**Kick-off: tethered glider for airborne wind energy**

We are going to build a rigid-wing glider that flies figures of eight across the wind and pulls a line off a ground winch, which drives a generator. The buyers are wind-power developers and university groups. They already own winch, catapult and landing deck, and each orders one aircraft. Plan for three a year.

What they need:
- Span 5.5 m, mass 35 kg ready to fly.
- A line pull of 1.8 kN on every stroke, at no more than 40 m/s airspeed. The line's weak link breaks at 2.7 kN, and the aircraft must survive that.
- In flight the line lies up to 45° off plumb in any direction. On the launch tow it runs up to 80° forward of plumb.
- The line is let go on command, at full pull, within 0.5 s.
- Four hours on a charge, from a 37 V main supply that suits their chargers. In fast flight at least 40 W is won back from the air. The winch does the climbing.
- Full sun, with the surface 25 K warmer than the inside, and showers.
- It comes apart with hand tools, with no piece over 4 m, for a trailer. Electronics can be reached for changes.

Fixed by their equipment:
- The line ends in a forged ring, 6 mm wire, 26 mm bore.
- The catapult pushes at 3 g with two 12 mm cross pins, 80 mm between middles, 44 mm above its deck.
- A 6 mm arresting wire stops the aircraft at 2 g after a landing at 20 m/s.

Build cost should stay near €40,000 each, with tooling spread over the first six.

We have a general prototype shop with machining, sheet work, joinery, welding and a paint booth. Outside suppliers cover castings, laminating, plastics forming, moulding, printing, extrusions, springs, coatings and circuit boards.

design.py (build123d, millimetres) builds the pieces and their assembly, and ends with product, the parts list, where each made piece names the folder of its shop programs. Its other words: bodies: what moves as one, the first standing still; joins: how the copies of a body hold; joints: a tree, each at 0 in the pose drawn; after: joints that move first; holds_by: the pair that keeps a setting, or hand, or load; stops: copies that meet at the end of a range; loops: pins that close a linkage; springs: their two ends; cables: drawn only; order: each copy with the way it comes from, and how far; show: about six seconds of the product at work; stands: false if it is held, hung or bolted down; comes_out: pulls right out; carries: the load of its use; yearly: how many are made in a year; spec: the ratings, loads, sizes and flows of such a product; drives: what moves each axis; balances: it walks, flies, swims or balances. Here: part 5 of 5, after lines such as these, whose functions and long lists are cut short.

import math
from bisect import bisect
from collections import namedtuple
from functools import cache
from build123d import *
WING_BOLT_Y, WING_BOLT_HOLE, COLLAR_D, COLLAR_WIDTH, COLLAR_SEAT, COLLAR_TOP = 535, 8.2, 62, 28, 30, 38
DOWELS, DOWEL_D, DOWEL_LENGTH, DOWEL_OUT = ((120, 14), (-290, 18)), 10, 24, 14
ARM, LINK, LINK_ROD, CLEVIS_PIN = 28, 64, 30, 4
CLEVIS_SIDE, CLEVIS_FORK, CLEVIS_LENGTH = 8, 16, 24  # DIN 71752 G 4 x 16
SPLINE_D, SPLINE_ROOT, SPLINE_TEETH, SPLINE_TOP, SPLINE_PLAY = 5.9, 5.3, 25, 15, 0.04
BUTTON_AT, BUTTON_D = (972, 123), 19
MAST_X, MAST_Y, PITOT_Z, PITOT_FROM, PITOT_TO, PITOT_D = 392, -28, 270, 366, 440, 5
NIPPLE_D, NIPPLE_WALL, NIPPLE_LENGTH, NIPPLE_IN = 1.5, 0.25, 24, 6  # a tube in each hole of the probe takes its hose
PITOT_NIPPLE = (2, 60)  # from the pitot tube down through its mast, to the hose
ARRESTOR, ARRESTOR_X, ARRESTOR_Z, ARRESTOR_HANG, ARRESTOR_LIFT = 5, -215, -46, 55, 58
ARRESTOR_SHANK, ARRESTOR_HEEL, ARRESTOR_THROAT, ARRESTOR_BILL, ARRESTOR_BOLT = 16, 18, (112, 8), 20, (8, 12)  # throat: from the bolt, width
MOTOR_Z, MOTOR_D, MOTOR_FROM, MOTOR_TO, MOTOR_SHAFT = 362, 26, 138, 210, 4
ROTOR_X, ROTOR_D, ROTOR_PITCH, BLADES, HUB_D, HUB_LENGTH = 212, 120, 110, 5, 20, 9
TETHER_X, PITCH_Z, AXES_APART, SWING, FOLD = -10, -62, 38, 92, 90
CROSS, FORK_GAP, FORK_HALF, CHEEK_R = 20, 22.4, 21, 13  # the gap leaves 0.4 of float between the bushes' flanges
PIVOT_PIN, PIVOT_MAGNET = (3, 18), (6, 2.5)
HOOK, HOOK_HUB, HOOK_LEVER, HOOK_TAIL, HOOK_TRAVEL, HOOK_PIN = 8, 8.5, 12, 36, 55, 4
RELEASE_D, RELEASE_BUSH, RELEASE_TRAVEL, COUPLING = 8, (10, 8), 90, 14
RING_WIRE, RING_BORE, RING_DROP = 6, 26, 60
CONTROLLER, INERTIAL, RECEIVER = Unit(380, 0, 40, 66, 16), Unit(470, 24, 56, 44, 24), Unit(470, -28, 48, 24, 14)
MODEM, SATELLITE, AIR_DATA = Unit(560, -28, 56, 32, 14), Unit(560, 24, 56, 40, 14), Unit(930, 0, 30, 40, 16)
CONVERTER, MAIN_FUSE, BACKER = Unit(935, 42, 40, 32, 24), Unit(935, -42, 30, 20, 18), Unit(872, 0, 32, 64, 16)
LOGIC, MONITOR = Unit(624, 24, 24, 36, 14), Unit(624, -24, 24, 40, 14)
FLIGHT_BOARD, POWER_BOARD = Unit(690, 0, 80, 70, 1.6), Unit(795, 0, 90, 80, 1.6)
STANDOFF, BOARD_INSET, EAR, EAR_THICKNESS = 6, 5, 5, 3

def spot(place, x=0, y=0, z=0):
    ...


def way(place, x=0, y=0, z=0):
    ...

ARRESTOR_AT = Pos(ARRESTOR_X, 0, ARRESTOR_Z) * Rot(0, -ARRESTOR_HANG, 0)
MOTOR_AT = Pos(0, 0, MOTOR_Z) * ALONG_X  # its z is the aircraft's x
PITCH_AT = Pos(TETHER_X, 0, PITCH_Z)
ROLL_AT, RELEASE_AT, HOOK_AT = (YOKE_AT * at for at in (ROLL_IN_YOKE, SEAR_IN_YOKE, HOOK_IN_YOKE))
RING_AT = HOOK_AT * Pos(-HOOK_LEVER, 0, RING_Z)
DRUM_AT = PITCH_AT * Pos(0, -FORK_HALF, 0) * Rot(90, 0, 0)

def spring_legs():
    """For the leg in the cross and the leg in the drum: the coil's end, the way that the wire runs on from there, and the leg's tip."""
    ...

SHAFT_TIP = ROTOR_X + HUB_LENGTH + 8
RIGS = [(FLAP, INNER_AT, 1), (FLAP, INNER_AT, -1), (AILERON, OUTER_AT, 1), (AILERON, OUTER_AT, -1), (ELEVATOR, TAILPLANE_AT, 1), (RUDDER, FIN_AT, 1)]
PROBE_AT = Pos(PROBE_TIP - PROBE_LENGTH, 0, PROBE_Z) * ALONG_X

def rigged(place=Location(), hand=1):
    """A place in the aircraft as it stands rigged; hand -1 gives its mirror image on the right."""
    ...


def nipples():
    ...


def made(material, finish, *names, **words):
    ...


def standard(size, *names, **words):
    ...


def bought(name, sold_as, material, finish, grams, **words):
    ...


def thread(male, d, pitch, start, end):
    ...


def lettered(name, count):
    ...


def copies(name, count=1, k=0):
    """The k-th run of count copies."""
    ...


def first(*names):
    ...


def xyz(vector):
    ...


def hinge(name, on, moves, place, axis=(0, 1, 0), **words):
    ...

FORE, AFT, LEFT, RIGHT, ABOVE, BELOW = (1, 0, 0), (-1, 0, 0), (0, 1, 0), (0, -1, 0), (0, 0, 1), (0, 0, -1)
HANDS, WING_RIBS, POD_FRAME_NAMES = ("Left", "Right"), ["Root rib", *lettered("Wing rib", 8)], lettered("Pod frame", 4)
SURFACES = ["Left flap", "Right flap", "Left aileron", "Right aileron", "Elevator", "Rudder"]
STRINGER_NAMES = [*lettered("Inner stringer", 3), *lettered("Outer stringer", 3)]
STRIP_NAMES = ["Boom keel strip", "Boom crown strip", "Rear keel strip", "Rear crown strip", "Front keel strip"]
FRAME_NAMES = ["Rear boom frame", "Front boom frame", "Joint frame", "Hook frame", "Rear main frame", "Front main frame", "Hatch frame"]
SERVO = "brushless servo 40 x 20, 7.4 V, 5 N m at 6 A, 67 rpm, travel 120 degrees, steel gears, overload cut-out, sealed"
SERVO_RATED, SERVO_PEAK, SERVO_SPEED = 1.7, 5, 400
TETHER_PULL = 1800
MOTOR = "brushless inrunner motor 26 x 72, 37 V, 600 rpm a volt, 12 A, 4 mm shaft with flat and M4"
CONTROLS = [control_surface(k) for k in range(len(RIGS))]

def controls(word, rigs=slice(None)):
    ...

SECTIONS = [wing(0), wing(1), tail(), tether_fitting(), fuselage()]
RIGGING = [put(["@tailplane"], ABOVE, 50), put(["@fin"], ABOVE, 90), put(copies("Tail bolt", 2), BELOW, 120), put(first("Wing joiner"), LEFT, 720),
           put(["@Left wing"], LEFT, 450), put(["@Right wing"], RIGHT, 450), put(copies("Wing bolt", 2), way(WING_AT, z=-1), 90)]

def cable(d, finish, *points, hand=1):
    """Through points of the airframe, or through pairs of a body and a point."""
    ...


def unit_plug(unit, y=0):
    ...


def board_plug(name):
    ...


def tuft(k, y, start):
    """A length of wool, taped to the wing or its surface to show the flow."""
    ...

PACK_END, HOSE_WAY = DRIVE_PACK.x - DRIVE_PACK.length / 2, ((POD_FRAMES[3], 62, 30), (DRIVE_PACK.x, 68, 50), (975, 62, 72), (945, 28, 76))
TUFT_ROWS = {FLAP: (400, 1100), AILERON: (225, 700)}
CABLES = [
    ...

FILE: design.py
    cable(5, "red silicone", *unit_plug(CONVERTER, 6)[::-1], (905, 28, 64), *unit_plug(BACKER, 12)),
    cable(8, "red silicone", *unit_plug(BACKER)[::-1], (852, 0, 64), *board_plug("power supply")),
    cable(2.5, "red silicone", *unit_plug(CONVERTER, -12)[::-1], (880, 46, 68), (680, 40, 66), *unit_plug(LOGIC, 10)),
    cable(2.5, "red silicone", *board_plug("power logic")[::-1], (760, -8, 68), (660, 20, 62), *unit_plug(LOGIC)),
    *[cable(2.5, "grey PVC", *unit_plug(unit, y)[::-1], ((unit.x + FLIGHT_BOARD.x) / 2, unit.y + y, 62), *board_plug(f"flight {plug}"))
      for unit, y, plug in ((CONTROLLER, 20, "motor"), (INERTIAL, 0, "inertial"), (RECEIVER, 4, "receiver"), (MODEM, 6, "modem"), (SATELLITE, -10, "satellite"), (AIR_DATA, -12, "air"),
                            (MONITOR, 13, "battery"), (LOGIC, -10, "supply"))],
    cable(4, "grey PVC", *board_plug("flight link")[::-1], ((FLIGHT_BOARD.x + POWER_BOARD.x) / 2 - 3, 0, 58), *board_plug("power link")),
    *[cable(2.5, "clear silicone hose", spot(at), spot(at, z=-30), *[Vector(p) + at.position - spot(PROBE_AT, z=NIPPLE_IN - NIPPLE_LENGTH) for p in HOSE_WAY], *unit_plug(AIR_DATA, 3 * k + 2))
      for k, at in enumerate(nipples())],
    cable(3, "clear silicone hose", *[(MAST_X, MAST_Y, PITOT_Z - PITOT_NIPPLE[1] - drop) for drop in (1.2, 20)], (MAST_X + 30, -50, 150), (480, 50, 130), (560, -50, 130), (640, 50, 130), (820, 20, 100), *unit_plug(AIR_DATA, -4)),
    cable(1.6, "white braided line", *[["ring", spot(RING_AT, x, 0, -(RING_BORE + RING_WIRE) / 2)] for x in (RING_WIRE / 2, 15, 30)]),
    *[tuft(k, y + 60 * n, start) for k in range(4) for y in TUFT_ROWS[RIGS[k][0]] for n, start in ((-1, -52), (0, -8), (1, 56))],
]

product = {
    "name": "Tethered wind energy glider",
    "yearly": 3,
    "pieces": {
        **made("ASA", "white paint", *[f"{side} {panel} {face} skin" for side in HANDS for panel in ("inner", "outer") for face in ("upper", "lower")],
               *[name for kind in ("Flap", "Aileron", "Rudder") for name in lettered(f"{kind} shell", 2)], "Elevator shell", "Tailplane upper skin", "Tailplane lower skin",
               *[f"{side} {piece}" for side in HANDS for piece in ("fin skin", "pod shell", "boom shell")], "Canopy"),
        **made("ASA", "white plastic", *STRIP_NAMES),
        **made("spruce", "spruce", *STRINGER_NAMES, "Inner nose strip", "Outer nose strip"),
        **made("plywood", "birch", "Spar web", "Web doubler", *WING_RIBS, "Front kink rib", "Rear kink rib", "Tip rib", *[f"{panel} rear spar" for panel in ("Inner", "Outer", "Tailplane", "Fin")],
               "Tailplane rib", *lettered("Fin rib", 3), *FRAME_NAMES[:2], *FRAME_NAMES[3:], *[f"{kind} horn rib" for kind in ("Flap", "Aileron", "Elevator", "Rudder")]),
        **made("plywood", "white paint", *[name for kind in ("Flap", "Aileron", "Rudder") for name in lettered(f"{kind} end rib", 2)], "Elevator end rib"),
        **made("PA12", "white paint", *[f"{side} {end} fairing" for side in HANDS for end in ("front", "rear")], *[f"{name} servo cover" for name in SURFACES],
               "Fin foot", "Fin cap", "Tail saddle", "Nose cap", "Canopy window", "Pylon hatch", "Pylon foot", "Pylon"),
        **made("PA12", "white plastic", *[name for kind in ("Flap", "Aileron", "Rudder") for name in lettered(f"{kind} hinge rib", 3)], "Elevator hinge rib", "Elevator locating rib",
               "Wing hinge block", "Tail hinge block", *[f"{name} servo frame" for name in SURFACES],
               "Sleeve saddle", "Bolt collar", "Tail block", "Joint frame", "Antenna saddle", "Keel block", "Keel shoe", "Skid", "Window frame", "Pylon bridge", *POD_FRAME_NAMES, "Control pack cage", "Drive pack cage"),
        **made("PA12", "black plastic", "Horn", "Pitot mast", "Propeller", "Release bracket", "Spring drum"),
        **made("aluminium 6061-T6", "aluminium", "Tray", "Spar splice", "Keel cheek"),
        **made("aluminium 6061-T6", "anodised aluminium", "Wing sleeve", "Centre sleeve"),
        **made("aluminium 6061-T6", "black anodised aluminium", "Hinge bracket", "Slot guard"),
        **made("aluminium 6061-T6", "white paint", "Spinner", "Motor band"),
        **made("aluminium 7075-T6", "aluminium", "Hanger", "Air probe"),
        **made("aluminium 7075-T6", "anodised aluminium", "Wing joiner", "Tether base", "Tether cross", "Tether yoke"),
        **made("stainless steel 303", "stainless steel", "Pivot shaft"),
        **made("stainless spring steel 301", "stainless steel", "Fold spring"),
        **made("alloy steel 42CrMo4", "blackened steel", "Release shaft"),
        **made("wear steel 450 HB", "blackened steel", "Release hook", "Arresting hook"),
        **made("rubber NBR", "black rubber", "Release buffer"),
        **made("FR4", "green", "Flight board", "Power board"),
        **standard("TAPPING 2.9x9.5", "Cover screw", "Servo screw", "Tray screw"), **standard("TAPPING 2.9x13", "Pylon screw"), **standard("ISO7380 M3x8", "Arm screw", "Canopy screw"),
        **standard("ISO4762 M3x5", "Board screw"), **standard("ISO4762 M3x6", "Unit screw"), **standard("ISO4762 M3x10", "Sensor screw", "Cell screw", "Hinge screw"),
        **standard("ISO4762 M3x12", "Bracket screw", "Drum screw", "Band screw"), **standard("ISO4762 M5x40", "Pylon bolt"), **standard("ISO4762 M5x50", "Skid screw"), **standard("ISO4762 M5x60", "Tail bolt"),
        **standard("ISO4762 M6x20", "Base bolt"), **standard("ISO4762 M6x25", "Frame bolt"),
        **standard("ISO4026 M3x4", "Coupling screw"), **standard(f"ROD M4x{LINK_ROD}", "Link rod"), **standard("ISO4035 M4", "Link nut"), **standard("ISO7040 M6", "Hook nut"),
        **standard("ISO7089 M6", "Frame washer", "Hook washer"), **standard("MAGNET 6x2.5", "Sensor magnet"),
        **standard(f"ISO2338 {PIVOT_PIN[0]}x{PIVOT_PIN[1]}", "Pivot pin"), **standard(f"ISO2338 {HOOK_PIN}x{2 * CHEEK_R}", "Stop pin"), **standard(f"ISO2338 {DOWEL_D}x{DOWEL_LENGTH}", "Wing dowel"),
        **standard("INSERT M3x5", "Canopy insert"), **standard("INSERT M5x8", "Tail insert", "Skid insert", "Pylon insert"), **standard("INSERT M6x8", "Aerial insert", "Wing bolt insert"),
        **bought("Hinge pin", "dowel pin ISO 2338 3 h8 x 16", "stainless steel 303", "stainless steel", 0.9),
        **bought("Inner spar cap", "pultruded carbon fibre strip 24 x 4", "carbon fibre", "black", 220),
        **bought("Outer spar cap", "pultruded carbon fibre strip 20 x 2", "carbon fibre", "black", 58),
        **bought("Backbone", "carbon fibre tube 40 x 38", "carbon fibre", "black", 285),
        **bought("Tailplane spar", "carbon fibre tube 20 x 18", "carbon fibre", "black", 104),
        **bought("Fin post", "carbon fibre tube 16 x 14", "carbon fibre", "black", 41),
        **bought("Wing bolt", "shoulder screw ISO 7379 8 x 60, M6", "alloy steel 12.9", "blackened steel", 31, threads=[thread(True, 6, 1, (0, 0, -2 * COLLAR_SEAT), (0, 0, -2 * COLLAR_SEAT - 11))]),
        **bought("Hook bolt", "shoulder screw ISO 7379 8 x 12, M6", "alloy steel 12.9", "blackened steel", 12, threads=[thread(True, 6, 1, (0, 0, -ARRESTOR_BOLT[1]), (0, 0, -ARRESTOR_BOLT[1] - 11))]),
        **bought("Pivot bush", "flanged composite bush 10 x 12 x 9, flange 18", "mild steel strip with sintered bronze and PTFE lining", "tin-plated steel", 3.4),
        **bought("Cable bush", "rubber grommet sleeve for a 12 mm hole, 9.6 x 8", "rubber EPDM", "black rubber", 0.6),
        **bought("Hinge bush", "wrapped composite bush 3 x 4.5 x 3", "mild steel strip with sintered bronze and PTFE lining", "tin-plated steel", 0.2),
        **bought("Release bush", "wrapped composite bush 8 x 10 x 8", "mild steel strip with sintered bronze and PTFE lining", "tin-plated steel", 1.7),
        **bought("Servo case", SERVO, "aluminium", "black anodised aluminium", 76),
        **bought("Servo output", SERVO, "steel", "steel", 2.5, threads=[thread(False, 3, 0.5, (0, 0, SPLINE_TOP), (0, 0, SPLINE_TOP - 7))]),
        **bought("Servo arm", "servo arm 28 mm, 25-tooth spline", "aluminium", "black anodised aluminium", 4),
        **bought("Clevis", "clevis DIN 71752 G 4 x 16", "steel", "zinc steel", 7, threads=[thread(False, 4, 0.7, (CLEVIS_LENGTH, 0, 0), (CLEVIS_FORK, 0, 0))]),
        **bought("Clevis bolt", "folding spring bolt clip ES 4 x 16", "spring steel", "zinc steel", 1.5, flexible=True),
        **bought("Wing plug", "blind-mate plug 16 mm, 6 poles, 7.5 A, keyed", "PA6", "black plastic", 9),
        **bought("Wing socket", "blind-mate socket 16 mm, 6 poles, 7.5 A, keyed", "PA6", "black plastic", 8),
        **bought("Tail plug", "blind-mate plug 16 mm, 3 poles, 7.5 A, and 2 coaxial contacts, keyed", "PA6", "black plastic", 9),
        **bought("Tail socket", "blind-mate socket 16 mm, 3 poles, 7.5 A, and 2 coaxial contacts, keyed", "PA6", "black plastic", 8),
        **bought("Charge socket", "charge socket 16 mm, 6 poles, 10 A, keyed", "PA6", "black plastic", 8),
        **bought("Motor case", MOTOR, "steel", "black paint", 180),
        **bought("Motor shaft", MOTOR, "steel", "steel", 8, threads=[thread(True, MOTOR_SHAFT, 0.7, (0, 0, ROTOR_X + HUB_LENGTH - 1), (0, 0, SHAFT_TIP))]),
        **bought("Rod aerial", "rod aerial 868 MHz, 140 mm, with M6 stud", "TPE", "black plastic", 12, threads=[thread(True, 6, 1, (0, 0, 0), (0, 0, -7))]),
        **bought("Stub aerial", "stub aerial 2.4 GHz on its ground plate, self-adhesive", "ABS", "black plastic", 16),
        **bought("Satellite antenna", "active GNSS patch antenna 32 x 32, 3.3 V", "ABS", "black plastic", 25),
        **bought("Pitot tube", "pitot tube 5 x 74", "brass", "stainless steel", 9),
        **bought("Arming button", "two-pole latching push switch 19 mm, 48 V 20 A, sealed, with plug-in harness", "aluminium", "black anodised aluminium", 20, threads=[thread(True, BUTTON_D, 1, (0, 0, 0), (0, 0, -30))]),
        **bought("Button nut", "panel nut M19 x 1", "brass", "nickel", 3, threads=[thread(False, BUTTON_D, 1, (0, 0, 0), (0, 0, 3))]),
        **bought("Motor controller", "brushless motor controller 44 V 30 A, regenerating", "aluminium", "blue anodised aluminium", 70),
        **bought("Inertial unit", "six-axis inertial measuring unit 5 V 0.6 W", "aluminium", "orange anodised aluminium", 60),
        **bought("Pilot receiver", "radio control receiver 2.4 GHz, 5 V 0.3 W", "ABS", "black plastic", 18),
        **bought("Telemetry modem", "telemetry modem 868 MHz, 5 V 2 W", "aluminium", "aluminium", 35),
        **bought("Satellite receiver", "two-antenna GNSS receiver 5 V 1 W", "aluminium", "black anodised aluminium", 50),
        **bought("Air data unit", "air data unit, six pressure ports, 5 V 0.3 W", "ABS", "grey plastic", 30),
        **bought("Servo converter", "step-down converter 18 to 50 V in, 8.4 V 20 A out, current limited", "aluminium", "black anodised aluminium", 60),
        **bought("Battery backer", "battery backer 6 to 8.4 V 60 A: three inlets through ideal diodes, electronic switch", "aluminium", "red anodised aluminium", 65),
        **bought("Logic supply", "buck-boost converter with two inlets through diodes, 4 to 50 V in, 5 V 3 A out", "aluminium", "black anodised aluminium", 22),
        **bought("Battery monitor", "battery monitor for three packs, with charge inlet and serial port, 5 V 0.2 W", "ABS", "grey plastic", 20),
        **bought("Main fuse", "fuse holder with blade fuse 58 V 20 A", "PA6", "black plastic", 15),
        **bought("Probe nipple", "stainless capillary tube 1.5 x 1.0 x 24", "stainless steel 304", "stainless steel", 0.2),
        **bought("Pitot nipple", "stainless capillary tube 2 x 1.5 x 60", "stainless steel 304", "stainless steel", 0.7),
        **bought("Control pack", "lithium polymer pack 2S 7.4 V 10 Ah, 60 A, with protection board, shunt, thermistor and lifting tape", "lithium polymer", "blue plastic", 450),
        **bought("Drive pack", "lithium polymer pack 10S 37 V 18 Ah with protection board, shunt, thermistor and lifting tape", "lithium polymer", "blue plastic", 3700),
        **bought("Pack pad", "self-adhesive foam tape 20 x 5, cut to 80", "foam", "black foam", 1),
        **bought("Standoff", "brass board pillar M3 x 6 with stud", "brass", "brass", 1.4,
                 threads=[thread(True, 3, 0.5, (0, 0, -0.75), (0, 0, -6)), thread(False, 3, 0.5, (0, 0, STANDOFF), (0, 0, STANDOFF - 4.5))]),
        **bought("Fold buffer", "self-adhesive rubber buffer 20 x 14", "rubber EPDM", "black rubber", 4),
        **bought("Angle sensor", "magnetic angle sensor 24 mm, 360 degrees, 5 V, potted", "PA6", "black plastic", 8),
        **bought("Load cell", "load pin 5 kN, 10 x 26, with amplifier, 5 V, sealed", "stainless steel 17-4 PH", "stainless steel", 32),
        **bought("Tether ring", "forged ring 6 x 26, grade 80", "alloy steel", "zinc steel", 22),
    },
    "bodies": {
        "airframe": first("Backbone"),
        **{name: pieces for control in CONTROLS for name, pieces in control["bodies"].items()},
        "propeller": first("Motor shaft", "Propeller", "Spinner"),
        "arrestor": first("Arresting hook"),
        "cross": ["Tether cross-1", *[copy for name in ("Pivot shaft", "Pivot pin", "Sensor magnet") for copy in copies(name, 2)]],
        "yoke": [*first("Tether yoke", "Load cell", "Cell screw", "Release bracket", "Release buffer"), *copies("Pivot bush", 2, 1), "Angle sensor-2", *copies("Sensor screw", 2, 1),
                 *copies("Release bush", 2), *copies("Stop pin", 2), *copies("Bracket screw", 2), "Servo case-7", *copies("Servo screw", 4, 6)],
        "sear": [*first("Release shaft", "Coupling screw"), "Servo output-7"],
        "hook": first("Release hook"),
        "ring": first("Tether ring"),
    },
    # The brass inserts are melted in with a hot iron, not pressed
    # Screws in metal and the spinner are locked with thread adhesive, and the seams of canopy and hatch are taped against rain, which no join names
    "joins": [*controls("joins"), *[join for section in SECTIONS for join in section.joins]],
    "joints": [*controls("joints"), hinge("propeller", "airframe", "propeller", rigged(MOTOR_AT * Pos(0, 0, MOTOR_TO)), (0, 0, 1)),
               hinge("arresting hook", "airframe", "arrestor", rigged(ARRESTOR_AT), range=[0, ARRESTOR_LIFT], holds_by="load"),
               hinge("tether pitch", "airframe", "cross", rigged(PITCH_AT), (0, -1, 0), range=[0, FOLD + SWING], holds_by="load"),
               hinge("tether roll", "cross", "yoke", rigged(ROLL_AT), range=[-SWING, SWING], after={"tether pitch": FOLD}, holds_by="load"),
               hinge("release", "yoke", "sear", rigged(RELEASE_AT), (0, -1, 0), range=[0, RELEASE_TRAVEL]),
               hinge("hook", "yoke", "hook", rigged(HOOK_AT), (0, -1, 0), range=[0, HOOK_TRAVEL], after={"tether pitch": FOLD, "release": RELEASE_TRAVEL}, holds_by=first("Release hook", "Release shaft")),
               {"name": "tether", "type": "slide", "on": "yoke", "moves": "ring", "at": xyz(spot(rigged(RING_AT))), "axis": xyz(way(RING_AT, z=-1)), "range": [0, RING_DROP],
                "after": {"tether pitch": FOLD, "release": RELEASE_TRAVEL, "hook": HOOK_TRAVEL}, "comes_out": True, "holds_by": "load"}],
    "stops": [{"joint": joint, "at": end, "between": pieces} for joint, end, pieces in (
        ("arresting hook", 0, first("Arresting hook", "Keel shoe")), ("arresting hook", ARRESTOR_LIFT, first("Arresting hook", "Keel shoe")),
        ("tether pitch", 0, first("Tether yoke", "Fold buffer")), ("tether pitch", FOLD + SWING, first("Tether cross", "Tether base")),
        ("tether roll", -SWING, first("Tether yoke", "Tether cross")), ("tether roll", SWING, first("Tether yoke", "Tether cross")),
        ("hook", 0, ["Release hook-1", "Stop pin-1"]), ("hook", HOOK_TRAVEL, first("Release hook", "Release buffer")))],
    "springs": [{"copy": "Fold spring-1", **{end: [body, xyz(spot(rigged(DRUM_AT), *tip))] for end, body, (_, _, tip) in zip(("to", "from"), ("cross", "airframe"), spring_legs())}}],
    "loops": controls("loops"),
    # A surface's torque is that of its linkage at the weakest place, its speed that at the slowest
    "drives": [*controls("drives"), {"joint": "release", "by": ["Servo case-7", "Servo output-7"], "rated": SERVO_RATED, "peak": SERVO_PEAK, "speed": SERVO_SPEED, "brake": False},
               {"joint": "propeller", "by": first("Motor case", "Motor shaft"), "rated": 0.13, "peak": 0.19, "speed": 120000, "brake": False}],
    "cables": CABLES,
    "carries": [{"on": first("Tether ring"), "newtons": TETHER_PULL, "way": xyz(way(RING_AT, z=-1))}],  # always along the arm
    "balances": True,
    "stands": False,
    # Leads and hoses are laid before a skin is closed, and dowels and plugs are bonded with wing and tail on their seats
    "order": [*controls("bench"), *[step for section in SECTIONS for step in section.order], *RIGGING],
    "show": [{"move": {"propeller": 1440, "left flap": 30, "right flap": 30, "elevator": -20, "tether pitch": 175}, "seconds": 1.4},
             {"move": {"left flap": 0, "right flap": 0, "elevator": -8, "tether pitch": 110}, "seconds": 0.6},
             {"move": {"left aileron": 20, "right aileron": -20, "rudder": -25, "tether roll": 50}, "seconds": 0.8},
             {"move": {"left aileron": -20, "right aileron": 20, "rudder": 25, "tether pitch": 100, "tether roll": -50}, "seconds": 1.2},
             {"move": {"left aileron": 0, "right aileron": 0, "rudder": 0, "elevator": 20, "left flap": -10, "right flap": -10, "tether pitch": FOLD, "tether roll": 0}, "seconds": 0.8},
             {"move": {"release": RELEASE_TRAVEL}, "seconds": 0.3},
             {"move": {"hook": HOOK_TRAVEL}, "seconds": 0.2},
             {"move": {"tether": RING_DROP}, "seconds": 0.3},
             {"move": {"elevator": -10, "left flap": 40, "right flap": 40, "arresting hook": ARRESTOR_LIFT}, "seconds": 0.7}],
    "spec": {"grams": 35000, "size": [None, 5500, None], "volts": 37, "loads": [{"on": "Pivot shaft-1", "newtons": TETHER_PULL, "way": list(BELOW)}]},
}
